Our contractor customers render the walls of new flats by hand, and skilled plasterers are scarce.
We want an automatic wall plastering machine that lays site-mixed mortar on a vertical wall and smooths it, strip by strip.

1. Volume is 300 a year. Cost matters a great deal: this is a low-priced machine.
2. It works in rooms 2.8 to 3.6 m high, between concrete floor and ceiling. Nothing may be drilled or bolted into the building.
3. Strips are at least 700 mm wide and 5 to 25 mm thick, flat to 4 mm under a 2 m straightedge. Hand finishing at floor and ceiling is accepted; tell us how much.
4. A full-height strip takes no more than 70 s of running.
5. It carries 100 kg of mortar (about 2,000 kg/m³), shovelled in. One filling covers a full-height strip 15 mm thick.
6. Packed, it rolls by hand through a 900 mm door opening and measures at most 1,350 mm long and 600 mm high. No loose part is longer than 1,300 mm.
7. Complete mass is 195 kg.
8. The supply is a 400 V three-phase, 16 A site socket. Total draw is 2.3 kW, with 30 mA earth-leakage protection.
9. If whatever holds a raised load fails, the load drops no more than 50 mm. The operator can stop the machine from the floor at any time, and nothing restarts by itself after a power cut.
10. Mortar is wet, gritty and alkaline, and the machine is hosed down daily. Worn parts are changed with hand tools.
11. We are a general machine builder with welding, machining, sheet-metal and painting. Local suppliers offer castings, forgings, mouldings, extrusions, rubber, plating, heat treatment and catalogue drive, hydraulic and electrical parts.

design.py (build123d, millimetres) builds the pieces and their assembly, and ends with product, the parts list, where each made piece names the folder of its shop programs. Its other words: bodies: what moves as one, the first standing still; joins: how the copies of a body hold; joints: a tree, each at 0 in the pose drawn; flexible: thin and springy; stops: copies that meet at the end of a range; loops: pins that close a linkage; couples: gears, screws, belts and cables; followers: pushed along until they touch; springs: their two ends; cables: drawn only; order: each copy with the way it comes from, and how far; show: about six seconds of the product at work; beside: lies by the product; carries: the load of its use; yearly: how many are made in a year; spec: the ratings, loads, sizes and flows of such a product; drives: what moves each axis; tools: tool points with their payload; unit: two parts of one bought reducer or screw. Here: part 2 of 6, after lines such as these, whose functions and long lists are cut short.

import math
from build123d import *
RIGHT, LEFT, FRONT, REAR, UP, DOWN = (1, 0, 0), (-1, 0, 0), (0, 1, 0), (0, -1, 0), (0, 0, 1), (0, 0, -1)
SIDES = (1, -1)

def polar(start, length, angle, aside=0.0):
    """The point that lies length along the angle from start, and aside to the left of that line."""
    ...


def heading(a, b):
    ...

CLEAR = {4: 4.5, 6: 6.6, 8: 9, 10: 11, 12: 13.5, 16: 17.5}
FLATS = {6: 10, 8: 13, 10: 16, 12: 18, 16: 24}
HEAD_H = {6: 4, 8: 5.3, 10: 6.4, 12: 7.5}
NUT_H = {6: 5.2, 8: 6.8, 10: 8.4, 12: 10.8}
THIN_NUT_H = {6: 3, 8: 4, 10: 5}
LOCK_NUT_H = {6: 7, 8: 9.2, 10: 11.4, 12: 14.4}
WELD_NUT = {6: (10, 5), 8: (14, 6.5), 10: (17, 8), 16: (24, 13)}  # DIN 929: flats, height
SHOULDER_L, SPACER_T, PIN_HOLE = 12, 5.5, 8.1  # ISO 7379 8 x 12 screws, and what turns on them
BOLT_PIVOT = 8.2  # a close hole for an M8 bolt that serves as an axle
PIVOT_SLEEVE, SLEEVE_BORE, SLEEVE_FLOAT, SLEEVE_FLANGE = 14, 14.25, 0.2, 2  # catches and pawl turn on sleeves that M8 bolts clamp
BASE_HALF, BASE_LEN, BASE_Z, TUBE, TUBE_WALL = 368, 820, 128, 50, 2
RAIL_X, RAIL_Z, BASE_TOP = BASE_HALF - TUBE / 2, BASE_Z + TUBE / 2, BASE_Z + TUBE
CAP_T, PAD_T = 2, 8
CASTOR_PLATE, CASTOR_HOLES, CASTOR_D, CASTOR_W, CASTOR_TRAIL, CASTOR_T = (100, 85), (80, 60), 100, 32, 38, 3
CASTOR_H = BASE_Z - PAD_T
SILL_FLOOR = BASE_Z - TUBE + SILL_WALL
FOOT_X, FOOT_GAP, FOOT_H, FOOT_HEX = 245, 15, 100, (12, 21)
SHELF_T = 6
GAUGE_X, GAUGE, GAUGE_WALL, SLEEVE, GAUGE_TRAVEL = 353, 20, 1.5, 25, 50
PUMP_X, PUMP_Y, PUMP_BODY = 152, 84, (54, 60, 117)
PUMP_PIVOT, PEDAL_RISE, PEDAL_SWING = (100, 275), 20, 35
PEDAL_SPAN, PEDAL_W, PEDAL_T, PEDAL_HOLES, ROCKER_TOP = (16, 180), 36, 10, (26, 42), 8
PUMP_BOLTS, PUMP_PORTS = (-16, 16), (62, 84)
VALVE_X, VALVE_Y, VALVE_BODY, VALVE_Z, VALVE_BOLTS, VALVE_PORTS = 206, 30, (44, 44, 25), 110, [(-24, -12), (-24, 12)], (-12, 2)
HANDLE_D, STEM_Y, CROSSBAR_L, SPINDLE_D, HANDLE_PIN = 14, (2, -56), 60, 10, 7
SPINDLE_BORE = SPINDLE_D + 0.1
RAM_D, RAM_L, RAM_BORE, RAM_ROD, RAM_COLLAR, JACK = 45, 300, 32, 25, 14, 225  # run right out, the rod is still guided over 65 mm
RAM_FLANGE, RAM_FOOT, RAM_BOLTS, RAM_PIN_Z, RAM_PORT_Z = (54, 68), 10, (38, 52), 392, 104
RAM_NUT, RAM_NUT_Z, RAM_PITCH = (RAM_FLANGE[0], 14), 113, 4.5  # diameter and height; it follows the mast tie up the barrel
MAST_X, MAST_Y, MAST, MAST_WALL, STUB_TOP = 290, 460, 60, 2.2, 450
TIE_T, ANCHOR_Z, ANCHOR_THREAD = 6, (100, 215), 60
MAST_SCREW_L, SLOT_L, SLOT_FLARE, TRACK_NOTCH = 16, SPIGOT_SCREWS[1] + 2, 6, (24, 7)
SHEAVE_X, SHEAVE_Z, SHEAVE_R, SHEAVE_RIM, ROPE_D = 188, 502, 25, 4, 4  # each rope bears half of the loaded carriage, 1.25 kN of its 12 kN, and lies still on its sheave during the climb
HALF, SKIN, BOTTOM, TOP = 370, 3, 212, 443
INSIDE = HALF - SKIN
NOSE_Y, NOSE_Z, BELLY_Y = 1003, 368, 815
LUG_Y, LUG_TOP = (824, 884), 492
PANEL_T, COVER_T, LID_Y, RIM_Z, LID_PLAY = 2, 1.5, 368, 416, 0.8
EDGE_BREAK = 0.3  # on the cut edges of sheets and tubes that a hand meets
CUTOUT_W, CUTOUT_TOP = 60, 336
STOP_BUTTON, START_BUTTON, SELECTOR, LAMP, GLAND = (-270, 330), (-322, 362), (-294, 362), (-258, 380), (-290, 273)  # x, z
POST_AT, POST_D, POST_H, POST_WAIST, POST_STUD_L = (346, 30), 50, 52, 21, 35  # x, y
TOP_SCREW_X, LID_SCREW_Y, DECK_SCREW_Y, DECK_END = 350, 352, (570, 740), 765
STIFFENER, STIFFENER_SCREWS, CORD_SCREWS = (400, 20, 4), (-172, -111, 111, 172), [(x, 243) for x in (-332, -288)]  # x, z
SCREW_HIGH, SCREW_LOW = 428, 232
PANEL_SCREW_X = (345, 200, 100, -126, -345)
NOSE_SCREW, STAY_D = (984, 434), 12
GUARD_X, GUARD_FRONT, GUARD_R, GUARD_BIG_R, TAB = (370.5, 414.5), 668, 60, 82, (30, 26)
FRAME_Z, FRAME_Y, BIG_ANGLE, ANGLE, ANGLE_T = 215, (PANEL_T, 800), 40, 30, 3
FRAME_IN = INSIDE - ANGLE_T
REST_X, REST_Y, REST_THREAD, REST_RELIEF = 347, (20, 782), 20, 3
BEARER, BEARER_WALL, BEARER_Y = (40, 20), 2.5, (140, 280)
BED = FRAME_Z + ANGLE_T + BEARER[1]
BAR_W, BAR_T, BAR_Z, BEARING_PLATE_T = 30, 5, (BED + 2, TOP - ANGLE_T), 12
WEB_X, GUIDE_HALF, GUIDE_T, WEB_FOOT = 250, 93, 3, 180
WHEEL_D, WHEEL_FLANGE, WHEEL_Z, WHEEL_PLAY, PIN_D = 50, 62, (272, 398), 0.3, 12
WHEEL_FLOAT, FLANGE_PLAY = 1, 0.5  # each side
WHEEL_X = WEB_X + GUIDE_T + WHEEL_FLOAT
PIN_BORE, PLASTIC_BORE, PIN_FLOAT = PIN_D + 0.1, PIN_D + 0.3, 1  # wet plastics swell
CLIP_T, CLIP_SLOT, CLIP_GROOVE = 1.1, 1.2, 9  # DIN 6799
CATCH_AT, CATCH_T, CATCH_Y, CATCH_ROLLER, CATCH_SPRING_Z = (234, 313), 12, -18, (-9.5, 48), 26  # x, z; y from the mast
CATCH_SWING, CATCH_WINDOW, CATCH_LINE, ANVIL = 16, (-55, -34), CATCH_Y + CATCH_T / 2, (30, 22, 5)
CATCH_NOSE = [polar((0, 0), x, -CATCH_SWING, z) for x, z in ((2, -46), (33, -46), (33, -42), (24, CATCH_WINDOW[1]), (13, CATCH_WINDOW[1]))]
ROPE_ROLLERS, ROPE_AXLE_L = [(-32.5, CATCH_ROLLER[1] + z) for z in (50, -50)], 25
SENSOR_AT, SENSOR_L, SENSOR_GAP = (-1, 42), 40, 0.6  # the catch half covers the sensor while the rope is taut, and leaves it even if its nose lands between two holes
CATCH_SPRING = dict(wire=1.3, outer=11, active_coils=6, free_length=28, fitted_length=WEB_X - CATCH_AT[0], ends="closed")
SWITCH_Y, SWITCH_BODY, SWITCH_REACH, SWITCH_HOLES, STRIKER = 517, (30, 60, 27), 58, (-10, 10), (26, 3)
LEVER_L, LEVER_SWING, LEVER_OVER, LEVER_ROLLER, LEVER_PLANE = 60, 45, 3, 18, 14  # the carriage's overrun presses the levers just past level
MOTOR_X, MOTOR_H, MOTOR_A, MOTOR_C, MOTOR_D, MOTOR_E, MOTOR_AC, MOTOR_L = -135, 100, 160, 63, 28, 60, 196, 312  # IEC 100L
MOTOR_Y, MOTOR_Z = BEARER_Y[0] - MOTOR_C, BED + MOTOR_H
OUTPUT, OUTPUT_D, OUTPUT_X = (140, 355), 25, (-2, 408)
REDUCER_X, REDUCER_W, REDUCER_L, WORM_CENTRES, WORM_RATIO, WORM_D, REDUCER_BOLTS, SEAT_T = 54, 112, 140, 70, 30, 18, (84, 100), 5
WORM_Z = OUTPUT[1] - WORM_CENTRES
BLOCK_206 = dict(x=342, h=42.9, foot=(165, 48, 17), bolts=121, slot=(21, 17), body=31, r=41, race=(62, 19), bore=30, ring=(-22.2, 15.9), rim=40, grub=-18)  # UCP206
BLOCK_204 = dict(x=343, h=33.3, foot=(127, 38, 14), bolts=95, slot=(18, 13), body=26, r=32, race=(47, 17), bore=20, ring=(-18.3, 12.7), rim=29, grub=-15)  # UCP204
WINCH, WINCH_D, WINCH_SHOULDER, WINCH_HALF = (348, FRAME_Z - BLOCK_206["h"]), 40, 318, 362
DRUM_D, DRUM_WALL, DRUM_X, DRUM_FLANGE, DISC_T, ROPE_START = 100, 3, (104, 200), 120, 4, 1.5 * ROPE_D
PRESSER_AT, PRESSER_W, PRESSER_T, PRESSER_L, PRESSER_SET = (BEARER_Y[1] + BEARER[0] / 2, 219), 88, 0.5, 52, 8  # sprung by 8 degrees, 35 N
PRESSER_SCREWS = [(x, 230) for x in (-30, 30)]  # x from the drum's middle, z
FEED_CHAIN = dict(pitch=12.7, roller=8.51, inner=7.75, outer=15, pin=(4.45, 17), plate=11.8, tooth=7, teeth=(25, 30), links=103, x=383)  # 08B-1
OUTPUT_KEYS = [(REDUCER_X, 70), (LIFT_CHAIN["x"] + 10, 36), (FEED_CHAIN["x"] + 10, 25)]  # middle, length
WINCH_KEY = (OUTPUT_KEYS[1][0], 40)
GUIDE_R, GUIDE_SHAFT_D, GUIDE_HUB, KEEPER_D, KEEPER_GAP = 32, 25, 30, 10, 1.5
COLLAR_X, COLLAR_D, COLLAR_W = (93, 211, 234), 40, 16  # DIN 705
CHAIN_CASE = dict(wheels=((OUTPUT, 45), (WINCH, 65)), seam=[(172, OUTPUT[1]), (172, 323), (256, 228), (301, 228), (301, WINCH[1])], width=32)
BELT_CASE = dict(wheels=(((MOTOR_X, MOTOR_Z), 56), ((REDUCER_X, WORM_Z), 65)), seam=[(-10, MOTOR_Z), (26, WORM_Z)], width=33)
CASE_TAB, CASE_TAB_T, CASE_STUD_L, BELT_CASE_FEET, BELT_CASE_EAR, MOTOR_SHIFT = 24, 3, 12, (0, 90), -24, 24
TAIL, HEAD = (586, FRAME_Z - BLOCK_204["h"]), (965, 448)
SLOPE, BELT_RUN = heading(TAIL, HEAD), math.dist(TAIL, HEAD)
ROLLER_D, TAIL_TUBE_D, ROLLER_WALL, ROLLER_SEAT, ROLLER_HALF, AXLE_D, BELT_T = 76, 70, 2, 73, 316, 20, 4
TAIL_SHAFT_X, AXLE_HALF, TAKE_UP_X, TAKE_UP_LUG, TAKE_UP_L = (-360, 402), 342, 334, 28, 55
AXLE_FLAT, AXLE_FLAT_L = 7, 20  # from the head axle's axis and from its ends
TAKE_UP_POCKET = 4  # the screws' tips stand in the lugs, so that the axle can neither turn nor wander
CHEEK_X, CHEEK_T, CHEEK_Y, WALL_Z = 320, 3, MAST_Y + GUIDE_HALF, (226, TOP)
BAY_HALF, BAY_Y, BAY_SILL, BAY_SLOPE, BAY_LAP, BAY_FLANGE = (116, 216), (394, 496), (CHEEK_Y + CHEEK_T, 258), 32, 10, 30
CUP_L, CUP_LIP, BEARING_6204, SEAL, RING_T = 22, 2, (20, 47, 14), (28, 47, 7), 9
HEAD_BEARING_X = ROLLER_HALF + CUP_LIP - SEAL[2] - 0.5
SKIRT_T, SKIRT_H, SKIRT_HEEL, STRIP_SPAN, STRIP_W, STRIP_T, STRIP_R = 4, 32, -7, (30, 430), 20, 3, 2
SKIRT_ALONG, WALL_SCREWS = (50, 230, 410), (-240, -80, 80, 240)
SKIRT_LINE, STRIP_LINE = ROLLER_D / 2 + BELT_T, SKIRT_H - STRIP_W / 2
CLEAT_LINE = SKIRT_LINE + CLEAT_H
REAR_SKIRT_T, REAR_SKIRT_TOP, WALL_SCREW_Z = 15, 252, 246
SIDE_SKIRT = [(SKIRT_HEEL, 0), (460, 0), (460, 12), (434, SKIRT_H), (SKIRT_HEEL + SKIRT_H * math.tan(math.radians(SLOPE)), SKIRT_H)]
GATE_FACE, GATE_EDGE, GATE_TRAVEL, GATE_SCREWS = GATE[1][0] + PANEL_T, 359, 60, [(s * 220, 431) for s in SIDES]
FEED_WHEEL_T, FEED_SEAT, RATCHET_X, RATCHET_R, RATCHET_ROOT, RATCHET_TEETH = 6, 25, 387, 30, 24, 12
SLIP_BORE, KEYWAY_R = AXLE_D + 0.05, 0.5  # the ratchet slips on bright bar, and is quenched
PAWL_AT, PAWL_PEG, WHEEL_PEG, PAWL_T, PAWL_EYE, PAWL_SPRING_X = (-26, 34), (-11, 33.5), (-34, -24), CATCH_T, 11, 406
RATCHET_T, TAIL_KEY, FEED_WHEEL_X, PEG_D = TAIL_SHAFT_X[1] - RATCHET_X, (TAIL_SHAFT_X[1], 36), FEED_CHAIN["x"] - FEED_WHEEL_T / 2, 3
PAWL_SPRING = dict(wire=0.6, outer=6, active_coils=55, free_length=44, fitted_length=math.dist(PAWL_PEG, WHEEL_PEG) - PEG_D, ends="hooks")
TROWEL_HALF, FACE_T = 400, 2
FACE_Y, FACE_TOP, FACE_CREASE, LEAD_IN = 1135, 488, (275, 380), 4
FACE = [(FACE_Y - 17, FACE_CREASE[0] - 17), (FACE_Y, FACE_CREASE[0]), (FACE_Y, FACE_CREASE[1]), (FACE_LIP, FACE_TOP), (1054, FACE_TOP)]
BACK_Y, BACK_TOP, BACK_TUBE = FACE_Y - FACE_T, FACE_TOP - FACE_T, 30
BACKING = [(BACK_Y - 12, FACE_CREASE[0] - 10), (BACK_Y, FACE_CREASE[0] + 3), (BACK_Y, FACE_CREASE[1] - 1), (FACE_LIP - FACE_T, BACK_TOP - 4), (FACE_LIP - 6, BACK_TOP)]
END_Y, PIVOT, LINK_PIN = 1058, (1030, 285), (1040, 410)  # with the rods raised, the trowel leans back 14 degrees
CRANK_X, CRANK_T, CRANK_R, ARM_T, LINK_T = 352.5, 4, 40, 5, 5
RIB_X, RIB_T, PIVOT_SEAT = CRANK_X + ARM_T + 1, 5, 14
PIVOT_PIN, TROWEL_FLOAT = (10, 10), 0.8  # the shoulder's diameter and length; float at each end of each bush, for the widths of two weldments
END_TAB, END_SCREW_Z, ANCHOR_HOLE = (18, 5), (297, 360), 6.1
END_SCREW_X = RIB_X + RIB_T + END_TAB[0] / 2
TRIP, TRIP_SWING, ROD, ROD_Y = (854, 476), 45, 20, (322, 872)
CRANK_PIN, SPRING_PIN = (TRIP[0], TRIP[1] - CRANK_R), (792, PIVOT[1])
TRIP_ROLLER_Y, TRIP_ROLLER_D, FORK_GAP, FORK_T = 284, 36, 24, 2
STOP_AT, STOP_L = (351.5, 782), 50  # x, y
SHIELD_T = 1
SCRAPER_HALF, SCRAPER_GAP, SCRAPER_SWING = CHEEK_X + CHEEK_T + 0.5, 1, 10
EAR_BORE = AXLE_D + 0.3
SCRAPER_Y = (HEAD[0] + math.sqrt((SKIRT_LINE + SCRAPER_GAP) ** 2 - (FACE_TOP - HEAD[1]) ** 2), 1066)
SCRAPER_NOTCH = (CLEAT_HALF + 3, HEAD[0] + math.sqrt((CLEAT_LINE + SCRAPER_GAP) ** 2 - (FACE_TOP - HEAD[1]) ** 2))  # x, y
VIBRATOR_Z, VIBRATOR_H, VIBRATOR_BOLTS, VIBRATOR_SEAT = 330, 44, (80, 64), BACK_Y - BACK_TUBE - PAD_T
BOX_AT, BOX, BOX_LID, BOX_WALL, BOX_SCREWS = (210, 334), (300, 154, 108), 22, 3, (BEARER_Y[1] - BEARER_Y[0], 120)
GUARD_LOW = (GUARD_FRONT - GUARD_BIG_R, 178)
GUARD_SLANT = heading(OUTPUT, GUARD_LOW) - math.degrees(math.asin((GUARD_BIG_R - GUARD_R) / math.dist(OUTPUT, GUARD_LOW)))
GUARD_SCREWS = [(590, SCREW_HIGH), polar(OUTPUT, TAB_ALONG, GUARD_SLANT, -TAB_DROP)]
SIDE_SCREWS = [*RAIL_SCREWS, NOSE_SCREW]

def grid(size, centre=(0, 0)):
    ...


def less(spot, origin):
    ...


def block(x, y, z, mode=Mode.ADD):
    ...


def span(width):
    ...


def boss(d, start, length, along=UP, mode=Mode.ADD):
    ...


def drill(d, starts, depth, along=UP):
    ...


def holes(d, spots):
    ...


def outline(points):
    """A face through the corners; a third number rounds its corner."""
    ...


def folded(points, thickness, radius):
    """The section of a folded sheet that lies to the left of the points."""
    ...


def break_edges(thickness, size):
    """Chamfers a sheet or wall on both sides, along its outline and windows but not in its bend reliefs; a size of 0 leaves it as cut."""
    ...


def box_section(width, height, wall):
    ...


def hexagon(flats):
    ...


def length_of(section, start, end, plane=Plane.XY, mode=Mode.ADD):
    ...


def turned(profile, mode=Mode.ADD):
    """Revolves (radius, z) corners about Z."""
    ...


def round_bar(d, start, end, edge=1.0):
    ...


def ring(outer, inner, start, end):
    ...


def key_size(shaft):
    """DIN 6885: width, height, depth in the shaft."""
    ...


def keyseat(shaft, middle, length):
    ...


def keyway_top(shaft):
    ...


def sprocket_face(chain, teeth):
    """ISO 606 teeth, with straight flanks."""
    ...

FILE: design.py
def make_gate_slide(bevel=EDGE_BREAK):
    with BuildPart() as blade:
        with BuildSketch():
            with Locations((0, (GATE_EDGE + TOP) / 2)):
                RectangleRounded(2 * (CHEEK_X - SKIRT_T - STRIP_T - 1), TOP - GATE_EDGE, 3)
            with Locations(*[(x, z - GATE_TRAVEL / 2) for x, z in GATE_SCREWS]):
                SlotOverall(GATE_TRAVEL + 8, CLEAR[8], rotation=90, mode=Mode.SUBTRACT)
        extrude(amount=PANEL_T)
        break_edges(PANEL_T, bevel)
    return blade.part


def make_belt_slat():
    with BuildPart() as slat:
        length_of(box_section(GAUGE, GAUGE, GAUGE_WALL), -CHEEK_X, CHEEK_X)
        drill(4, [(0, 0, 0)], GAUGE, REAR)  # vent
    return slat.part


def make_take_up_lug():
    side = 2 * (TAKE_UP_X - CHEEK_X - CHEEK_T)
    with BuildPart() as lug:
        block(span(side), span(side), (-TAKE_UP_POCKET, 40))
        turned([(0, -TAKE_UP_POCKET), (BOLT_PIVOT / 2, -TAKE_UP_POCKET), (BOLT_PIVOT / 2, -0.1), (0, 0.3 * BOLT_PIVOT - 0.1)], Mode.SUBTRACT)
    return lug.part


def make_nose_stay():
    length = INSIDE - SHIELD_T - CHEEK_X - CHEEK_T
    with BuildPart() as stay:
        round_bar(STAY_D, 0, length, 0.5)
        drill(6, [(0, 0, length)], 16, DOWN)
    return stay.part


def make_trowel_arm(bevel=EDGE_BREAK):
    """A gusset as deep as the frame, welded along both rails; it is the frame's front post too."""
    low, high, over = FRAME_Z + ANGLE_T, TOP - ANGLE_T, FRAME_Z + ANGLE_T + ANGLE + 4
    heel, tip = FRAME_Y[1] - ANGLE - 4, PIVOT[0] + 16
    with BuildPart() as arm:
        with BuildSketch():
            add(outline([(670, low), (heel, low), (heel, over, 10), (FRAME_Y[1], over), (tip, PIVOT[1] - 16, 14), (tip, PIVOT[1] + 16, 14), (FRAME_Y[1], 352, 60), (728, high), (650, high)]))
            add(outline([(692, 255, 10), (760, 335, 10), (678, 415, 10)]), mode=Mode.SUBTRACT)
            holes(PIVOT_SEAT, [PIVOT])
            holes(ANCHOR_HOLE, [SPRING_PIN])
        extrude(amount=ARM_T)
        break_edges(ARM_T, bevel)
    return arm.part


def make_catch_lug():
    reach, (x, z) = WEB_X - CATCH_AT[0], ROPE_ROLLERS[0]
    with BuildPart() as lug:
        with BuildSketch():
            add(outline([(reach, -28), (reach, 48), (-16, 62, 10), (x + 10, z + 10, 8), (x - 10, z + 10, 8), (x - 10, -12, 8)]))
            holes(BOLT_PIVOT, [(0, 0)])
            holes(6, ROPE_ROLLERS)
            holes(8, [SENSOR_AT])  # M8 x 1
        extrude(amount=PAD_T)
    return lug.part


def make_catch():
    """The taut rope holds it back; when the rope goes slack, the spring swings its nose into the mast's next hole."""
    heel, *tip, throat = CATCH_NOSE
    with BuildPart() as catch:
        with BuildSketch():
            add(outline([(-14, -10, 8), (*heel, 5), *tip, (*throat, 2), (13, -6, 8), (13, 10, 6), (0, 15, 3), (0, CATCH_ROLLER[1] + 9, 7), (-19, CATCH_ROLLER[1] + 9, 7)]))
            holes(SLEEVE_BORE, [(0, 0)])
            holes(6, [CATCH_ROLLER])
        extrude(amount=CATCH_T)
        drill(4, [(0, CATCH_SPRING_Z, CATCH_T / 2)], 20, LEFT)  # a screw's head seats each end of the spring
    return catch.part


def make_catch_anvil():
    """It stands on the catch's nose close beside the mast, so that the nose is sheared and the pivot spared."""
    with BuildPart() as anvil:
        with BuildSketch():
            RectangleRounded(*ANVIL[:2], 2)
        extrude(amount=ANVIL[2])
    return anvil.part


def make_pivot_sleeve():
    return flanged_bush(BOLT_PIVOT, PIVOT_SLEEVE, CATCH_T + 2 * SLEEVE_FLOAT, 18, SLEEVE_FLANGE)


def grooved_roller(start, end):
    """Its groove lies on z = 0."""
    with BuildPart() as roller:
        turned([(BOLT_PIVOT / 2, start), (11, start), (11, -3), (9.5, -1.5), (9.5, 1.5), (11, 3), (11, end), (BOLT_PIVOT / 2, end)])
    return roller.part


def make_catch_roller():
    return grooved_roller(*span(SHOULDER_L - 0.6))


def make_rope_roller():
    """Two of these back the rope on each side of the catch's roller."""
    end = SHOULDER_L / 2 + CATCH_T - 0.1
    return grooved_roller(end - ROPE_AXLE_L + 0.6, end)


def make_catch_spring():
    with BuildPart() as spring:
        ring(CATCH_SPRING["outer"], CATCH_SPRING["outer"] - 2 * CATCH_SPRING["wire"], 0, CATCH_SPRING["fitted_length"])
    return spring.part


def make_guide_wheel():
    tread = [MAST_X + s * (MAST / 2 + FLANGE_PLAY) - WHEEL_X for s in (-1, 1)]
    end, r, flange, bore = FRAME_IN - BAR_T - WHEEL_FLOAT - WHEEL_X, WHEEL_D / 2, WHEEL_FLANGE / 2, PLASTIC_BORE / 2
    with BuildPart() as wheel:
        turned([(bore, 0), (flange - 1, 0), (flange, 1), (flange, tread[0]), (r, tread[0]), (r, tread[1]), (flange, tread[1]),
                (flange, tread[1] + 5), (flange - 1, tread[1] + 6), (14, tread[1] + 6), (14, end - 1), (13, end), (bore, end)])
    return wheel.part


def make_rest_pin():
    shoulder = FRAME_Z - BASE_TOP
    with BuildPart() as pin:
        turned([(0, 0), (13, 0), (14, 1), (14, 8), (9, 14), (9, shoulder), (4, shoulder), (4, shoulder + REST_RELIEF), (5, shoulder + REST_RELIEF),
                (5, shoulder + REST_THREAD - 1), (4, shoulder + REST_THREAD), (0, shoulder + REST_THREAD)])
    return pin.part


# Carriage skin

def side_plate(hand, bevel):
    deck = TOP + COVER_T
    with BuildPart() as plate:
        with BuildSketch():
            add(outline([(PANEL_T, BOTTOM), (BELLY_Y, BOTTOM, 10), (NOSE_Y, NOSE_Z, 10), (NOSE_Y, deck, 3), (LUG_Y[1], deck, 2), (LUG_Y[1], LUG_TOP, 6),
                         (LUG_Y[0], LUG_TOP, 6), (LUG_Y[0], deck, 2), (LID_Y + 2, deck), (LID_Y + 2, TOP - 2), (PANEL_T, TOP - 2)]))
            holes(7, SIDE_SCREWS + GUARD_SCREWS)
            holes(BOLT_PIVOT, [TRIP])
            if hand > 0:
                holes(OUTPUT_D + 9, [OUTPUT])
            else:
                with Locations(BOX_AT):
                    RectangleRounded(BOX[0] + 4, BOX[1] + 4, 3, mode=Mode.SUBTRACT)  # the control box opens here
        extrude(amount=SKIN)
        break_edges(SKIN, bevel)
    return plate.part


def make_right_side_plate(bevel=EDGE_BREAK):
    return side_plate(1, bevel)


def make_left_side_plate(bevel=EDGE_BREAK):
    return side_plate(-1, bevel)


def make_rear_panel(bevel=EDGE_BREAK):
    left, right = PUMP_X - CUTOUT_W / 2, PUMP_X + CUTOUT_W / 2
    with BuildPart() as panel:
        with BuildSketch():
            add(outline([(-HALF, BOTTOM), (left, BOTTOM, 2), (left, CUTOUT_TOP, 1), (right, CUTOUT_TOP, 1), (right, BOTTOM, 2), (HALF, BOTTOM), (HALF, TOP - 2), (-HALF, TOP - 2)]))
            holes(7, [(x, SCREW_LOW) for x in PANEL_SCREW_X])
            holes(22.3, [STOP_BUTTON])  # IEC 60947-5-1
            holes(16.2, [START_BUTTON, SELECTOR, LAMP])
            holes(20.3, [GLAND])
            holes(CLEAR[4], CORD_SCREWS)
        extrude(amount=PANEL_T)
        break_edges(PANEL_T, bevel)
    return panel.part


def make_lid(bevel=EDGE_BREAK):
    """Its underside lies on z = 0."""
    side, back, drop, bend = HALF + LID_PLAY + COVER_T, -LID_PLAY - COVER_T, RIM_Z - TOP, 2 * COVER_T
    with BuildPart() as lid:
        length_of(folded([(side, drop), (side, COVER_T), (-side, COVER_T), (-side, drop)], COVER_T, COVER_T), -LID_Y, -back - bend, Plane.XZ)
        length_of(folded([(20, COVER_T), (back, COVER_T), (back, drop)], COVER_T, COVER_T), bend - side, side - bend, Plane.YZ)
        for s in SIDES:
            block((s * side, s * (side - COVER_T)), (back + COVER_T, back + bend), (drop, -bend))  # the rims close up at the corner
            block((s * (side - bend), s * (side - COVER_T - 0.3)), (back, back + COVER_T), (drop, -bend))
        drill(CLEAR[8], [(s * POST_AT[0], POST_AT[1], 0) for s in SIDES], COVER_T)
        drill(7, [(s * TOP_SCREW_X, LID_SCREW_Y, 0) for s in SIDES], COVER_T)
        drill(CLEAR[4], [(x, LID_SCREW_Y, 0) for x in STIFFENER_SCREWS], COVER_T)
        break_edges(COVER_T, bevel)
    return lid.part


def make_lid_stiffener():
    with BuildPart() as bar:
        with BuildSketch():
            RectangleRounded(*STIFFENER[:2], 3)
            holes(4, [(x, 0) for x in STIFFENER_SCREWS])
        extrude(amount=STIFFENER[2])
    return bar.part


def side_deck(hand, bevel):
    """It keeps mortar off the guides, the catch and the winch."""
    (narrow, wide), edge, dead = BAY_HALF, INSIDE - 0.5, SHEAVE_X + SHEAVE_R
    with BuildPart() as deck:
        with BuildSketch():
            add(outline([(narrow + 0.5, LID_Y + 2), (edge, LID_Y + 2), (edge, DECK_END), (CHEEK_X, DECK_END, 2), (CHEEK_X, BAY_SILL[0], 5), (wide, BAY_SILL[0], 2),
                         (wide, BAY_Y[1], 2), (narrow + 0.5, BAY_Y[1], 2)]))
            with Locations((MAST_X, MAST_Y)):
                RectangleRounded(MAST + 5, MAST + 5, 4, mode=Mode.SUBTRACT)
            with Locations((MAST_X + MAST / 2, MAST_Y)):
                RectangleRounded(2 * TRACK_NOTCH[1], TRACK_NOTCH[0], 3, mode=Mode.SUBTRACT)  # the mast's screws pass here
            SlotCenterPoint(((DRUM_X[0] + 20 + dead) / 2, MAST_Y), (dead, MAST_Y), 2 * ROPE_D, mode=Mode.SUBTRACT)  # both strands of the rope
            holes(14, [(dead, MAST_Y)])
            holes(7, [(TOP_SCREW_X, y) for y in DECK_SCREW_Y])
            if hand < 0:  # the top switch and its lever pass here
                with Locations((WEB_X - SWITCH_BODY[2] / 2, SWITCH_Y)):
                    RectangleRounded(SWITCH_BODY[2] + 3, SWITCH_BODY[0] + 3, 2, mode=Mode.SUBTRACT)
                    RectangleRounded(15, LEVER_L + LEVER_ROLLER / 2 + 2, 2, align=(Align.CENTER, Align.MAX), mode=Mode.SUBTRACT)
        extrude(amount=COVER_T)
        break_edges(COVER_T, bevel)
    return deck.part


def make_right_side_deck(bevel=EDGE_BREAK):
    return side_deck(1, bevel)


def make_left_side_deck(bevel=EDGE_BREAK):
    return side_deck(-1, bevel)


def make_nose_shield(bevel=EDGE_BREAK):
    with BuildPart() as shield:
        with BuildSketch():
            add(outline([(TRIP[0] - 16, NOSE_SCREW[1] - 12, 3), (NOSE_Y - 2, NOSE_SCREW[1] - 12, 3), (NOSE_Y - 2, LUG_TOP - 1, 3), (TRIP[0] - 16, LUG_TOP - 1, 3)]))
            holes(7, [NOSE_SCREW])
            holes(CLEAR[8], [TRIP])
        extrude(amount=SHIELD_T)
        break_edges(SHIELD_T, bevel)
    return shield.part


def guard_outline(inset):
    small, big, top = GUARD_R - inset, GUARD_BIG_R - inset, (GUARD_FRONT - GUARD_R, OUTPUT[1])
    down = GUARD_SLANT - 90
    with BuildSketch(mode=Mode.PRIVATE) as face:
        with BuildLine():
            ThreePointArc(polar(OUTPUT, small, 90), polar(OUTPUT, small, 180), polar(OUTPUT, small, down))
            Line(polar(OUTPUT, small, down), polar(GUARD_LOW, big, down))
            ThreePointArc(polar(GUARD_LOW, big, down), polar(GUARD_LOW, big, -45), polar(GUARD_LOW, big, 0))
            Line(polar(GUARD_LOW, big, 0), polar(top, small, 0))
            ThreePointArc(polar(top, small, 0), polar(top, small, 45), polar(top, small, 90))
            Line(polar(top, small, 90), polar(OUTPUT, small, 90))
        make_face()
    return face.sketch


def make_guard_face(bevel=EDGE_BREAK):
    with BuildPart() as face:
        length_of(guard_outline(0), 0, COVER_T)
        break_edges(COVER_T, bevel)
    return face.part


def make_guard_rim():
    depth = GUARD_X[1] - GUARD_X[0]
    with BuildPart() as rim:
        length_of(guard_outline(0), 0, depth)
        length_of(guard_outline(COVER_T), 0, depth, mode=Mode.SUBTRACT)
        block((GUARD_FRONT - 5, GUARD_FRONT), (260, 260.5), (0, depth), Mode.SUBTRACT)  # welded seam
    return rim.part


def make_guard_back():
    """Closes the guard from behind where it hangs below the side plate"""
    with BuildPart() as back:
        length_of(guard_outline(COVER_T + 1), 0, COVER_T)
        block((300, GUARD_FRONT), (0, BOTTOM + 12), (0, COVER_T), Mode.INTERSECT)
        drill(36, [(*TAIL, 0)], COVER_T)
    return back.part


def screw_tab(width, height, thickness):
    """It is welded on along its edge toward -Y."""
    w, h = width / 2, height / 2
    with BuildPart() as tab:
        with BuildSketch():
            add(outline([(-w, -h), (w, -h), (w, h, 2), (-w, h, 2)]))
            holes(7, [(0, 0)])
        extrude(amount=thickness)
    return tab.part


def make_guard_tab():
    return screw_tab(*TAB, PANEL_T)


def make_cord_post():
    r = POST_D / 2
    with BuildPart() as post:
        turned([(0, 0), (r - 1, 0), (r, 1), (r, 9), (POST_WAIST, 13), (POST_WAIST, POST_H - 14), (r, POST_H - 10), (r, POST_H, 4), (0, POST_H)])
        drill(8, [(0, 0, 0)], 30)
    return post.part


# Chain case and belt case; half is 1 for the upper shell and -1 for the lower

def case_corners(case, half):
    """Anticlockwise round a shell: its sides touch a circle about each wheel."""
    (c1, r1), (c2, r2) = case["wheels"]
    normal = (heading(c1, c2) + half * math.degrees(math.acos((r1 - r2) / math.dist(c1, c2)))) % 360
    first, last = case["wheels"][::-half]
    start, corners = 90 - 90 * half, []
    for (centre, r), a, b in ((first, start, normal), (last, normal, start + 180)):
        count = math.ceil((b - a) / 55)
        step = (b - a) / count
        corners += [polar(centre, r / math.cos(math.radians(step / 2)), a + (k + 0.5) * step) for k in range(count)]
    return [polar(*first, start), *corners, polar(*last, start + 180)]


def case_rim(case, half):
    with BuildPart() as rim:
        length_of(folded(case_corners(case, half), COVER_T, COVER_T), 0, case["width"])
    return rim.part


def case_face(case, half):
    start, *corners, end = case_corners(case, half)
    return outline([start, *[(*p, 2 * COVER_T) for p in corners], end, *case["seam"][::half]])


def chain_plate(half, hub, bevel=0):
    with BuildPart() as plate:
        with BuildSketch():
            add(case_face(CHAIN_CASE, half))
            holes(OUTPUT_D + hub + 7, [OUTPUT])
            holes(WINCH_D + hub + 7, [WINCH])
            with Locations((BEARER_Y[1], BED - BEARER[1] / 2)):
                Rectangle(BEARER[0] + 2, BEARER[1], mode=Mode.SUBTRACT)  # the bearer passes between the chain's strands
            holes(16, [(BEARER_Y[1] + BEARER[0] / 2 + 1, BED - BEARER[1])])
        extrude(amount=COVER_T)
        break_edges(COVER_T, bevel)
    return plate.part


def belt_plate(half, motor_hole, worm_hole=None, foot=False):
    with BuildPart() as plate:
        with BuildSketch():
            add(case_face(BELT_CASE, half))
            with Locations((MOTOR_X, MOTOR_Z)):
                SlotCenterToCenter(MOTOR_SHIFT, motor_hole, mode=Mode.SUBTRACT)
            if worm_hole:
                holes(worm_hole, [(REDUCER_X, WORM_Z)])
            if foot:
                left, right = BELT_CASE_FEET[0] - CASE_TAB, BELT_CASE_FEET[1] + CASE_TAB
                add(outline([(left, FRAME_Z, 3), (right, FRAME_Z, 3), (right, WORM_Z - 10), (left, WORM_Z - 10)]))
        extrude(amount=COVER_T)
    return plate.part


def make_upper_chain_rim():
    return case_rim(CHAIN_CASE, 1)


def make_lower_chain_rim():
    return case_rim(CHAIN_CASE, -1)


def make_upper_chain_hub_plate():
    return chain_plate(1, 20)


def make_lower_chain_hub_plate():
    return chain_plate(-1, 20)


def make_upper_chain_shaft_plate():
    return chain_plate(1, 0)


def make_lower_chain_shaft_plate(bevel=EDGE_BREAK):
    return chain_plate(-1, 0, bevel)


def make_upper_belt_rim():
    return case_rim(BELT_CASE, 1)


def make_lower_belt_rim():
    return case_rim(BELT_CASE, -1)


def make_upper_belt_hub_plate():
    return belt_plate(1, MOTOR_D + 26, WORM_D + 26)


def make_lower_belt_hub_plate():
    return belt_plate(-1, MOTOR_D + 26, WORM_D + 26)


def make_upper_belt_shaft_plate():
    return belt_plate(1, MOTOR_D + 11)


def make_lower_belt_shaft_plate():
    return belt_plate(-1, MOTOR_D + 11, foot=True)


def make_case_tab():
    return screw_tab(CASE_TAB, CASE_TAB, CASE_TAB_T)


# Shafts, winch and conveyor

def make_output_shaft():
    with BuildPart() as shaft:
        round_bar(OUTPUT_D, *OUTPUT_X)
        for middle, length in OUTPUT_KEYS:
            keyseat(OUTPUT_D, middle, length)
    return shaft.part


def make_winding_shaft():
    r, journal = WINCH_D / 2, BLOCK_206["bore"] / 2
    half = [(0, WINCH_HALF), (journal - 1, WINCH_HALF), (journal, WINCH_HALF - 1), (journal, WINCH_SHOULDER, 1.5), (r - 1, WINCH_SHOULDER), (r, WINCH_SHOULDER - 1)]
    with BuildPart() as shaft:
        turned(half + [(p[0], -p[1], *p[2:]) for p in half[::-1]])
        keyseat(WINCH_D, *WINCH_KEY)
    return shaft.part


def make_drum_barrel():
    with BuildPart() as barrel:
        ring(DRUM_D - ROPE_D, DRUM_D - ROPE_D - 2 * DRUM_WALL, 0, DRUM_X[1] - DRUM_X[0])
        drill(ROPE_D + 0.5, [(0, 0, ROPE_START)], DRUM_D, RIGHT)  # the rope's end goes in here; its stop is fitted through the flange
    return barrel.part


def make_drum_flange():
    with BuildPart() as flange:
        with BuildSketch():
            Circle(DRUM_FLANGE / 2)
            holes(WINCH_D + 0.3, [(0, 0)])
            with PolarLocations(33, 4):
                Circle(8, mode=Mode.SUBTRACT)
        extrude(amount=DISC_T)
    return flange.part


def make_rope_presser():
    """A leaf that lies on the drum's turns, so that they stay side by side when the rope goes slack. It is drawn about its fold."""
    lie = heading(PRESSER_AT, WINCH) + math.degrees(math.asin((DRUM_D + ROPE_D) / 2 / math.dist(PRESSER_AT, WINCH)))
    with BuildPart() as leaf:
        length_of(folded([(0, BED - 1 - PRESSER_AT[1]), (0, 0), polar((0, 0), PRESSER_L, lie)], PRESSER_T, 4 * PRESSER_T), *span(PRESSER_W))
        drill(CLEAR[4], [(0, z - PRESSER_AT[1], x) for x, z in PRESSER_SCREWS], PRESSER_T, RIGHT)
    return leaf.part


def make_rope_keeper():
    """It lies closer to the guide sheaves' rims than the rope is thick."""
    with BuildPart() as bar:
        Cylinder(KEEPER_D / 2, 2 * WEB_X)
    return bar.part


def make_guide_shaft():
    with BuildPart() as shaft:
        round_bar(GUIDE_SHAFT_D, -WEB_X - 2 * GUIDE_T, WEB_X + 2 * GUIDE_T)
    return shaft.part


def make_tail_tube():
    with BuildPart() as tube:
        ring(TAIL_TUBE_D, TAIL_TUBE_D - 2 * ROLLER_WALL, -ROLLER_HALF, ROLLER_HALF)
    return tube.part


def make_head_tube():
    with BuildPart() as tube:
        ring(ROLLER_D, ROLLER_D - 2 * ROLLER_WALL, -ROLLER_HALF, ROLLER_HALF)
        drill(ROLLER_SEAT, [(0, 0, -ROLLER_HALF), (0, 0, ROLLER_HALF - CUP_L - 2)], CUP_L + 2)
    return tube.part


def make_roller_disc():
    with BuildPart() as disc:
        with BuildSketch():
            Circle(TAIL_TUBE_D / 2 - ROLLER_WALL - 0.15)
            holes(AXLE_D + 0.3, [(0, 0)])
            holes(5, [(24, 0)])  # vent
        extrude(amount=DISC_T)
    return disc.part

def make_tail_shaft():
    with BuildPart() as shaft:
        round_bar(AXLE_D, *TAIL_SHAFT_X, 0.5)
        keyseat(AXLE_D, *TAIL_KEY)
        drill(6, [(0, 0, TAIL_SHAFT_X[1])], 20, DOWN)
    return shaft.part


def make_head_axle():
    """The flats seat the take-up nuts, and let the scraper's ears hook on."""
    with BuildPart() as axle:
        round_bar(AXLE_D, -AXLE_HALF, AXLE_HALF, 0.5)
        for s in SIDES:
            block((AXLE_FLAT, AXLE_D), span(AXLE_D), (s * (AXLE_HALF - AXLE_FLAT_L), s * AXLE_HALF), Mode.SUBTRACT)
        drill(8, [(-AXLE_D, 0, s * TAKE_UP_X) for s in SIDES], 2 * AXLE_D, RIGHT)
    return axle.part


def make_bearing_cup():
    """Z runs into the roller from the tube's end; the bearing lies behind a lip seal."""
    r, seat, floor = ROLLER_SEAT / 2 - 0.05, BEARING_6204[1] / 2 - 0.01, ROLLER_HALF - HEAD_BEARING_X + BEARING_6204[2]
    with BuildPart() as cup:
        turned([(seat + 0.5, -CUP_LIP), (ROLLER_D / 2, -CUP_LIP), (ROLLER_D / 2, 0), (r, 0), (r, CUP_L - 1), (r - 1, CUP_L), (19, CUP_L), (19, floor), (seat, floor), (seat, 0.5 - CUP_LIP)])
    return cup.part


def make_axle_ring():
    """It spaces the bearing from the cheek, and the seal's lip runs on it."""
    r, bore = SEAL[0] / 2, AXLE_D / 2 + 0.1
    with BuildPart() as sleeve:
        turned([(bore, 0), (r - 0.5, 0), (r, 0.5), (r, RING_T - 0.5), (r - 0.5, RING_T), (bore, RING_T)])
    return sleeve.part


def make_feed_wheel():
    with BuildPart() as wheel:
        with BuildSketch():
            add(sprocket_face(FEED_CHAIN, FEED_CHAIN["teeth"][1]), rotation=chain_phases(FEED_CHAIN, TAIL)[1])
            holes(FEED_SEAT, [(0, 0)])
            holes(8, [PAWL_AT])
            holes(PEG_D, [WHEEL_PEG])
        extrude(amount=FEED_WHEEL_T)
    return wheel.part


def flanged_bush(bore, d, length, flange, flange_l):
    """The flange lies below z = 0."""
    with BuildPart() as bush:
        turned([(bore / 2, -flange_l), (flange / 2 - 0.5, -flange_l), (flange / 2, 0.5 - flange_l), (flange / 2, 0), (d / 2, 0), (d / 2, length - 0.5), (d / 2 - 0.5, length), (bore / 2, length)])
    return bush.part


def make_feed_bush():
    return flanged_bush(AXLE_D + 0.15, FEED_SEAT + 0.06, RATCHET_X - FEED_WHEEL_X - 0.2, 31, FEED_WHEEL_X - BLOCK_204["x"] - BLOCK_204["ring"][1] - 0.3)


def make_ratchet():
    step = 360 / RATCHET_TEETH
    with BuildPart() as wheel:
        length_of(outline([(*polar((0, 0), r, 90 - step * k), 0.6) for k in range(RATCHET_TEETH) for r in (RATCHET_ROOT, RATCHET_R)]), 0, RATCHET_T)
        with BuildSketch():
            Circle(SLIP_BORE / 2)
            RectangleRounded(keyway_top(AXLE_D), key_size(AXLE_D)[0], KEYWAY_R, align=(Align.MIN, Align.CENTER))
        extrude(amount=RATCHET_T, mode=Mode.SUBTRACT)
    return wheel.part


def make_pawl():
    """Drawn about the ratchet's axis."""
    throat = polar(PAWL_AT, PAWL_EYE, -30)
    with BuildPart() as pawl:
        with BuildSketch():
            add(outline([(-0.1, RATCHET_ROOT + 0.1, 0.8), (-0.1, RATCHET_R + 1), (-6, 40, 5), polar(PAWL_AT, PAWL_EYE, 75), PAWL_AT, throat]))
            with Locations(PAWL_AT):
                Circle(PAWL_EYE)
            fillet(vertices().sort_by_distance((*throat, 0))[0], 1)
            holes(SLEEVE_BORE, [PAWL_AT])
            holes(PEG_D, [PAWL_PEG])
        extrude(amount=PAWL_T)
    return pawl.part


def make_pawl_spring():
    with BuildPart() as spring:
        ring(PAWL_SPRING["outer"], PAWL_SPRING["outer"] - 2 * PAWL_SPRING["wire"], 0, PAWL_SPRING["fitted_length"])
    return spring.part


def make_spacer():
    with BuildPart() as spacer:
        turned([(BOLT_PIVOT / 2, 0), (6.2, 0), (6.5, 0.3), (6.5, SPACER_T - 0.3), (6.2, SPACER_T), (BOLT_PIVOT / 2, SPACER_T)])
    return spacer.part


def strip(ends, height, thickness, screws, bevel=0):
    """A skirt's clamp strip, hanging from the line y = SKIRT_H."""
    with BuildPart() as band:
        with BuildSketch():
            with Locations((sum(ends) / 2, SKIRT_H - height / 2)):
                RectangleRounded(ends[1] - ends[0], height, STRIP_R)
            holes(7, [(x, STRIP_LINE) for x in screws])
        extrude(amount=thickness)
        break_edges(thickness, bevel)
    return band.part


def make_side_skirt():
    with BuildPart() as skirt:
        with BuildSketch():
            add(outline([(*p, STRIP_R) for p in SIDE_SKIRT]))
            holes(7, [(x, STRIP_LINE) for x in SKIRT_ALONG])
        extrude(amount=SKIRT_T)
    return skirt.part


def make_side_strip(bevel=EDGE_BREAK):
    return strip(STRIP_SPAN, STRIP_W, STRIP_T, SKIRT_ALONG, bevel)


def rear_skirt_section():
    """Its corners, from the trough wall's face and the line of its screws."""
    slope, top = math.radians(SLOPE), REAR_SKIRT_TOP - WALL_SCREW_Z
    heel = TAIL[1] + CLEAT_LINE / math.cos(slope) + (CHEEK_Y + CHEEK_T - TAIL[0]) * math.tan(slope) - WALL_SCREW_Z
    return [(0, heel), (REAR_SKIRT_T, heel + REAR_SKIRT_T * math.tan(slope)), (REAR_SKIRT_T, top), (0, top)]


def make_rear_skirt():
    with BuildPart() as skirt:
        length_of(outline(rear_skirt_section()), SKIRT_T - CHEEK_X, CHEEK_X - SKIRT_T)
        drill(CLEAR[6], [(0, 0, x) for x in WALL_SCREWS], REAR_SKIRT_T, RIGHT)
    return skirt.part


def make_rear_strip():
    return strip((10 - ROLLER_HALF, ROLLER_HALF - 10), STRIP_W, STRIP_T, WALL_SCREWS)


# Trowel and trip rods, drawn about their pivots

def make_trowel_face(bevel=EDGE_BREAK):
    with BuildPart() as face:
        length_of(folded([less(p, PIVOT) for p in FACE], FACE_T, FACE_T), -TROWEL_HALF, TROWEL_HALF)
        break_edges(FACE_T, bevel)
    return face.part


def make_scraper(bevel=EDGE_BREAK):
    """Peels the mortar off the belt and bridges to the trowel, on which its weight and the mortar's keep it.
    Its edge is set back over the cleats; the horns at its ends meet the cheeks."""
    half = [(*SCRAPER_NOTCH, 1), (SCRAPER_NOTCH[0], SCRAPER_Y[0]), (SCRAPER_HALF, SCRAPER_Y[0]), (SCRAPER_HALF, SCRAPER_Y[1])]
    with BuildPart() as scraper:
        length_of(outline(half + [(-x, *rest) for x, *rest in half[::-1]]), 0, FACE_T)
        break_edges(FACE_T, bevel)
    return scraper.part


def make_scraper_ear():
    """Drawn about the head axle; it runs on along the scraper as a kerb.
    Its mouth passes the axle's flat only when it is swung up by the belt's slope."""
    deck, lip = FACE_TOP - HEAD[1], SCRAPER_Y[1] - HEAD[0]
    jaws = (-EAR_BORE / 2, AXLE_FLAT + EAR_BORE - AXLE_D)
    with BuildPart() as ear:
        with BuildSketch():
            add(outline([(-16, -16, 15), (10, -16, 15), (30, deck, 4), (lip - 6, deck), (lip - 16, deck + 10, 4), (0, deck + 10, 8), (-16, 10, 20)]))
            holes(EAR_BORE, [(0, 0)])
            with Locations((jaws[0], 0)):
                Rectangle(jaws[1] - jaws[0], AXLE_D, align=(Align.MIN, Align.MAX), mode=Mode.SUBTRACT)
            fillet(vertices().sort_by(Axis.Y)[:2], 1.5)  # lead-in
        extrude(amount=FACE_T)
    return ear.part


def trowel_end(hand):
    """X runs across the machine, Y and Z from the pivot."""
    rear, backing = END_Y - PIVOT[0], [less(p, PIVOT) for p in BACKING]
    with BuildPart() as end:
        length_of(folded([(RIB_X + RIB_T, rear), (TROWEL_HALF, rear), (TROWEL_HALF, BACK_Y - PIVOT[0])], FACE_T, FACE_T), backing[0][1], backing[-1][1])
        length_of(outline([*backing, (0, backing[-1][1]), (0, backing[0][1])]), RIB_X, TROWEL_HALF + 1, Plane.YZ, Mode.INTERSECT)
        drill(CLEAR[6], [(END_SCREW_X, rear, z - PIVOT[1]) for z in END_SCREW_Z], FACE_T, FRONT)
        if hand < 0:
            mirror(about=Plane.YZ, mode=Mode.REPLACE)
    return end.part


def make_right_trowel_end():
    return trowel_end(1)


def make_left_trowel_end():
    return trowel_end(-1)


def make_trowel_tab():
    """The trowel's end is screwed to it; its sketch is measured from the floor."""
    with BuildPart() as tab:
        with BuildSketch():
            with Locations((0, sum(END_SCREW_Z) / 2)):
                Rectangle(END_TAB[0], END_SCREW_Z[1] - END_SCREW_Z[0] + END_TAB[0])
            holes(6, [(0, z) for z in END_SCREW_Z])
        extrude(amount=END_TAB[1])
    return tab.part


def make_trowel_rib():
    pin, backing = less(LINK_PIN, PIVOT), [less(p, PIVOT) for p in BACKING]
    with BuildPart() as rib:
        with BuildSketch():
            add(outline([*backing, (23, backing[-1][1]), (pin[0] - 13, pin[1] + 5, 12), (-18, backing[0][1], 14)]))
            holes(8, [(0, 0)])
            holes(6, [pin])
        extrude(amount=RIB_T)
    return rib.part


def make_trowel_tube():
    with BuildPart() as tube:
        length_of(box_section(BACK_TUBE, BACK_TUBE, TUBE_WALL), -RIB_X, RIB_X)
        drill(4, [(0, 0, 200)], BACK_TUBE, REAR)  # vent
    return tube.part


def make_vibrator_seat():
    with BuildPart() as seat:
        with BuildSketch():
            RectangleRounded(110, 82, 4)
            holes(6, grid(VIBRATOR_BOLTS))
        extrude(amount=PAD_T)
    return seat.part


def make_pivot_bush():
    length = RIB_X - CRANK_X - TROWEL_FLOAT
    return flanged_bush(PIVOT_PIN[0] + 0.1, PIVOT_SEAT + 0.05, length, 19, PIVOT_PIN[1] - length - 2 * TROWEL_FLOAT)


def make_trip_bush():
    inside = (ROD + CRANK_T) / 2 + 0.3
    return flanged_bush(PIN_HOLE, 11.9, inside, 17, (INSIDE - SHIELD_T - CHEEK_X - CHEEK_T) / 2 - inside)


def make_trip_rod():
    with BuildPart() as rod:
        length_of(box_section(ROD, ROD, TUBE_WALL), ROD_Y[0] - TRIP[0], ROD_Y[1] - TRIP[0])
        drill(PIN_BORE, [(-ROD, 0, 0)], 2 * ROD, RIGHT)
    return rod.part


def make_trip_crank():
    """Drawn as it stands with the rod raised, its toe under the stop."""
    pin, toe = polar((0, 0), CRANK_R, -90 - TRIP_SWING), (STOP_AT[1] - TRIP[0], -ROD / 2 - STOP_L)
    with BuildPart() as crank:
        with BuildSketch():
            add(outline([(18, 0, 10), (0, 18, 10), (pin[0] - 14, pin[1] + 4, 10), (toe[0] + 10, toe[1], 2), (toe[0] - 5, toe[1]), (toe[0] - 5, toe[1] - 12, 4), (toe[0] + 18, toe[1] - 12, 8)]))
            holes(PIN_BORE, [(0, 0)])
            holes(6, [pin])
        extrude(amount=CRANK_T)
    return crank.part


def make_trip_fork():
    half, web = FORK_GAP / 2 + FORK_T, ROD_Y[0] - TRIP_ROLLER_Y
    with BuildPart() as fork:
        length_of(folded([(half, -11), (half, web), (-half, web), (-half, -11)], FORK_T, FORK_T), -17, 17)
        length_of(outline([(-11, -9, 7), (web - 14, -17), (web, -17), (web, 17), (web - 14, 17), (-11, 9, 7)]), -half, half, Plane.YZ, Mode.INTERSECT)
        drill(BOLT_PIVOT, [(-half, 0, 0)], 2 * half, RIGHT)
    return fork.part


def make_trip_roller():
    r, half = TRIP_ROLLER_D / 2, FORK_GAP / 2 - 0.5
    with BuildPart() as roller:
        turned([(BOLT_PIVOT / 2, -half), (r, -half, 5), (r, half, 5), (BOLT_PIVOT / 2, half)])
    return roller.part


def make_tilt_link():
    length = math.dist(CRANK_PIN, LINK_PIN)
    with BuildPart() as link:
        with BuildSketch():
            with Locations((length / 2, 0)):
                SlotCenterToCenter(length, 17)
            holes(PIN_HOLE, [(0, 0), (length, 0)])
        extrude(amount=LINK_T)
    return link.part


# Bought: standard parts

def make_bolt(d, length):
    with BuildPart() as bolt:
        length_of(hexagon(FLATS[d]), 0, HEAD_H[d])
        boss(d, (0, 0, 0), length, DOWN)
    return bolt.part


def make_pan_screw(d, length):
    height = {4: 3.1, 6: 4.6}[d]
    with BuildPart() as screw:
        turned([(0, -length), (d / 2, -length), (d / 2, 0), (d, 0), (d, height, 0.55 * height), (0, height)])
        block(span(d), span(d / 6), (height / 2, height), Mode.SUBTRACT)
        block(span(d / 6), span(d), (height / 2, height), Mode.SUBTRACT)
    return screw.part


def make_mast_screw():
    with BuildPart() as screw:
        turned([(0, -MAST_SCREW_L), (4, -MAST_SCREW_L), (4, 0), (8.9, 0), (8.9, 1.4), (6.8, 1.4), (4.5, 4.4, 2.5), (0, 4.4)])
        length_of(hexagon(5), 1.4, 4.4, mode=Mode.SUBTRACT)
    return screw.part


def make_stud(d, length):
    with BuildPart() as stud:
        round_bar(d, -length, 0, 0.6)
    return stud.part


def make_nut(d, flats=None, height=None):
    with BuildPart() as nut:
        length_of(hexagon(flats or FLATS[d]), 0, height or NUT_H[d])
        drill(d, [(0, 0, 0)], 2 * d)
    return nut.part


def make_thin_nut(d):
    return make_nut(d, height=THIN_NUT_H[d])


def make_weld_nut(d):
    return make_nut(d, *WELD_NUT[d])


def make_lock_nut(d):
    with BuildPart() as nut:
        length_of(hexagon(FLATS[d]), 0, NUT_H[d])
        boss(FLATS[d] - 1, (0, 0, 0), LOCK_NUT_H[d])
        drill(d, [(0, 0, 0)], 2 * d)
    return nut.part


def make_washer(outer, inner, thickness):
    with BuildPart() as washer:
        ring(outer, inner, 0, thickness)
    return washer.part


def make_spring_pin(d, length):
    with BuildPart() as pin:
        ring(d, 0.6 * d, 0, length)
    return pin.part


def make_clip():
    with BuildPart() as clip:
        ring(18.5, CLIP_GROOVE, 0, CLIP_T)
        block((0, 10), span(7.6), (0, CLIP_T), Mode.SUBTRACT)
    return clip.part


def make_shoulder_screw(d, length, thread_l, head, head_h):
    with BuildPart() as screw:
        turned([(0, -thread_l), (d / 2 - 1, -thread_l), (d / 2 - 1, 0), (d / 2 - 0.01, 0), (d / 2 - 0.01, length), (head / 2, length), (head / 2, length + head_h), (0, length + head_h)])
        length_of(hexagon(d / 2), length + 2, length + head_h, mode=Mode.SUBTRACT)
    return screw.part


def make_key(shaft, length, height=None):
    """DIN 6885 A, as it lies in its seat in a shaft along Z."""
    width, full_height, depth = key_size(shaft)
    with BuildPart() as key:
        with BuildSketch(Plane((shaft / 2 - depth, 0, 0), x_dir=UP, z_dir=RIGHT)):
            SlotOverall(length, width)
        extrude(amount=height or full_height)
    return key.part


def make_ratchet_key():
    with BuildPart() as key:
        with BuildSketch():
            RectangleRounded(6, 6, 0.4, align=(Align.MIN, Align.CENTER))
        extrude(amount=RATCHET_T)
    return key.part


def make_rope_terminal():
    """Swaged on the rope's dead end; its two nuts even out the ropes."""
    with BuildPart() as stud:
        round_bar(10, 0, ANCHOR_THREAD)
        length_of(hexagon(11), ANCHOR_THREAD, ANCHOR_THREAD + 8)
        boss(9, (0, 0, ANCHOR_THREAD), ANCHOR_Z[1] - ANCHOR_Z[0] - ANCHOR_THREAD)
    return stud.part


def make_collar():
    with BuildPart() as collar:
        ring(COLLAR_D, GUIDE_SHAFT_D, 0, COLLAR_W)
        drill(8, [(0, 0, COLLAR_W / 2)], COLLAR_D, RIGHT)
    return collar.part


def make_bearing_inner():
    return make_washer(28.6, BEARING_6204[0], BEARING_6204[2])


def make_bearing_outer():
    return make_washer(BEARING_6204[1], 29.2, BEARING_6204[2])


def make_backstop_inner():
    return make_washer(28.6, AXLE_D - 0.012, BEARING_6204[2])  # a light press fit on the ground axle


def make_lip_seal():
    lip, r, width = SEAL[0] / 2, SEAL[1] / 2, SEAL[2]
    with BuildPart() as seal:
        turned([(lip + 1, 0), (r, 0), (r, width), (r - 2, width), (r - 2, 2), (lip + 3, 2), (lip + 3, width - 1), (lip + 1, width - 1), (lip, width - 2), (lip, width - 3)])
    return seal.part


# Bought: castors, feet and hydraulics

def make_castor_plate():
    with BuildPart() as plate:
        with BuildSketch():
            RectangleRounded(*CASTOR_PLATE, 8)
            holes(CLEAR[8], grid(CASTOR_HOLES))
        extrude(amount=-CASTOR_T)
        boss(64, (0, 0, 0), 8, DOWN)
    return plate.part


def make_castor_fork():
    axle = CASTOR_D / 2 - CASTOR_H
    leg = outline([(-24, -14), (26, -14), (CASTOR_TRAIL + 15, axle - 12, 10), (CASTOR_TRAIL - 10, axle - 12, 10), (-20, -40, 20)])
    with BuildPart() as fork:
        turned([(0, -8.1), (33, -8.1), (33, -16, 3), (0, -16)])
        length_of(leg, 19.5, 22, Plane.XZ)
        length_of(leg, -22, -19.5, Plane.XZ)
        boss(10, (CASTOR_TRAIL, -22, axle), 44, FRONT)
        for start in (22, -28):
            length_of(hexagon(FLATS[10]), start, start + 6, Plane((CASTOR_TRAIL, 0, axle), x_dir=RIGHT, z_dir=FRONT))
    return fork.part


def make_castor_wheel():
    w = CASTOR_W / 2
    half = [(5.1, 19.2), (13, 19.2), (15, 7), (32, 7), (35, w, 2), (CASTOR_D / 2 - 1, w, 11), (CASTOR_D / 2 - 1, 3), (CASTOR_D / 2, 2)]
    with BuildPart() as wheel:
        turned(half + [(p[0], -p[1], *p[2:]) for p in half[::-1]])
    return wheel.part


def make_foot():
    with BuildPart() as foot:
        turned([(0, 0), (35, 0), (35, 5), (18, FOOT_HEX[0]), (8, FOOT_HEX[0]), (8, FOOT_H), (0, FOOT_H)])
        length_of(hexagon(FLATS[16]), *FOOT_HEX)
    return foot.part


def make_ram_barrel():
    gland = RAM_FOOT + RAM_COLLAR + JACK
    with BuildPart() as barrel:
        with BuildSketch():
            RectangleRounded(*RAM_FLANGE, 6)
            holes(8, grid(RAM_BOLTS))
        extrude(amount=RAM_FOOT)
        turned([(0, 0), (RAM_D / 2, 0), (RAM_D / 2, RAM_L - 1), (RAM_D / 2 - 1, RAM_L), (RAM_ROD / 2 + 0.05, RAM_L), (RAM_ROD / 2 + 0.05, gland),
                (RAM_BORE / 2, gland), (RAM_BORE / 2, RAM_FOOT), (0, RAM_FOOT)])
        boss(16, (0, -RAM_BORE / 2 - 1, RAM_PORT_Z - SILL_FLOOR), 15, REAR)
        drill(5, [(0, 0, RAM_PORT_Z - SILL_FLOOR)], RAM_D, REAR)
    return barrel.part


def make_ram_rod():
    pin = RAM_PIN_Z - SILL_FLOOR
    with BuildPart() as rod:
        round_bar(RAM_ROD, RAM_FOOT, pin + 12)
        boss(RAM_BORE - 0.1, (0, 0, RAM_FOOT), RAM_COLLAR)
        drill(PIN_D, [(0, -RAM_ROD, pin)], 2 * RAM_ROD, FRONT)
    return rod.part


def make_ram_nut():
    """Run up the barrel against the mast tie, it holds the masts if the oil is lost."""
    d, height = RAM_NUT
    with BuildPart() as nut:
        ring(d, RAM_D, 0, height)
        with Locations((0, 0, height)):
            with PolarLocations(RAM_D / 2 + 2, 6):
                Box(10, 10, 10, mode=Mode.SUBTRACT)  # notches for a 4 mm bar; a finger here would lie under the tie
    return nut.part


def make_pump_body():
    pivot = less(PUMP_PIVOT, (PUMP_Y, BASE_Z))
    ear = outline([(pivot[0] - 16, PUMP_BODY[2]), (pivot[0] + 12, PUMP_BODY[2]), (pivot[0] + 11, pivot[1] + 11, 9), (pivot[0] - 11, pivot[1] + 11, 9)])
    with BuildPart() as pump:
        with BuildSketch():
            RectangleRounded(*PUMP_BODY[:2], 6)
        extrude(amount=PUMP_BODY[2])
        length_of(ear, 12.2, 19, Plane.YZ)
        length_of(ear, -19, -12.2, Plane.YZ)
        boss(10, (-21, *pivot), 42, RIGHT)
        boss(14, (-PUMP_BODY[0] / 2, -12, 20), 10, LEFT)  # to the left ram
        boss(14, (0, PUMP_BODY[1] / 2, 20), 10, FRONT)  # to the right ram
        for z in PUMP_PORTS:
            boss(14, (PUMP_BODY[0] / 2, 0, z), 10, RIGHT)  # to and from the release valve
        drill(8, [(0, y, 0) for y in PUMP_BOLTS], 14)
    return pump.part


def make_pump_rocker():
    with BuildPart() as rocker:
        length_of(outline([(-10, -10, 6), (50, -10, 3), (50, ROCKER_TOP), (-10, ROCKER_TOP, 6)]), -12, 12, Plane.XZ)
        drill(10.1, [(0, -12, 0)], 24, FRONT)
        drill(6, [(x, 0, ROCKER_TOP) for x in PEDAL_HOLES], 12, DOWN)
    return rocker.part


def make_valve_body():
    """Its top face lies on z = 0."""
    axis = VALVE_Z - BASE_Z + SHELF_T
    with BuildPart() as valve:
        block((10 - VALVE_BODY[0], 10), span(VALVE_BODY[1]), (-VALVE_BODY[2], 0))
        for x in VALVE_PORTS:
            boss(12, (x, VALVE_BODY[1] / 2, axis), 8, FRONT)
        drill(SPINDLE_BORE, [(0, 0, axis)], VALVE_BODY[1], REAR)
        drill(CLEAR[6], [(*p, 0) for p in VALVE_BOLTS], VALVE_BODY[2], DOWN)
    return valve.part


def make_valve_spindle():
    with BuildPart() as spindle:
        round_bar(SPINDLE_D, STEM_Y[0] - VALVE_Y, 14, 0.5)
        drill(3, [(-SPINDLE_D, 0, HANDLE_PIN)], 2 * SPINDLE_D, RIGHT)
    return spindle.part


# Bought: drive

def make_motor():
    """Z runs along the shaft from its shoulder, Y is up."""
    r, feet = MOTOR_AC / 2, [MOTOR_Y - y for y in BEARER_Y]
    with BuildPart() as motor:
        turned([(0, -1), (40, -1), (44, -10), (r - 6, -14, 6), (r - 6, -40), (r - 14, -40), (r - 14, 78 - MOTOR_L), (r, 78 - MOTOR_L), (r, -MOTOR_L, 10), (0, -MOTOR_L)])
        with BuildSketch(Plane.XY.offset(-40)):
            with PolarLocations(r - 9, 17, start_angle=-6, angular_range=204):
                Rectangle(16, 3)
        extrude(amount=118 - MOTOR_L)  # cooling fins
        for s in SIDES:
            block((s * 45, s * 97), (-MOTOR_H, 13 - MOTOR_H), (feet[0] + 18, feet[1] - 18))
            block((s * 45, s * 58), (-MOTOR_H, -55), (feet[0] + 18, feet[1] - 18))
        block((70, 130), span(100), (-135, -225))  # terminal box
        drill(12, [(x, -MOTOR_H, z) for x in span(MOTOR_A) for z in feet], 13, FRONT)
        turned([(0, 0), (MOTOR_D / 2 + 0.1, 0), (MOTOR_D / 2 + 0.1, -69.8), (48.5, -69.8), (48.5, -190.2), (MOTOR_D / 2 + 0.1, -190.2), (MOTOR_D / 2 + 0.1, -250),
                (r - 2, -250), (r - 2, 2 - MOTOR_L, 8), (0, 2 - MOTOR_L)], Mode.SUBTRACT)
        with BuildSketch(Plane.XY.offset(-MOTOR_L)):
            with PolarLocations(54, 18):
                Rectangle(50, 7)
        extrude(amount=3, mode=Mode.SUBTRACT)  # air grille
    return motor.part


def make_motor_rotor():
    with BuildPart() as rotor:
        round_bar(MOTOR_D, 20 - MOTOR_L, MOTOR_E)
        boss(96, (0, 0, -70), 120, DOWN)
        block((0, keyway_top(MOTOR_D) - 0.3), span(8), (5, MOTOR_E - 5))
        with Locations((0, 0, 38 - MOTOR_L)):
            with PolarLocations(44, 7):
                Box(70, 3, 30)  # fan
    return rotor.part
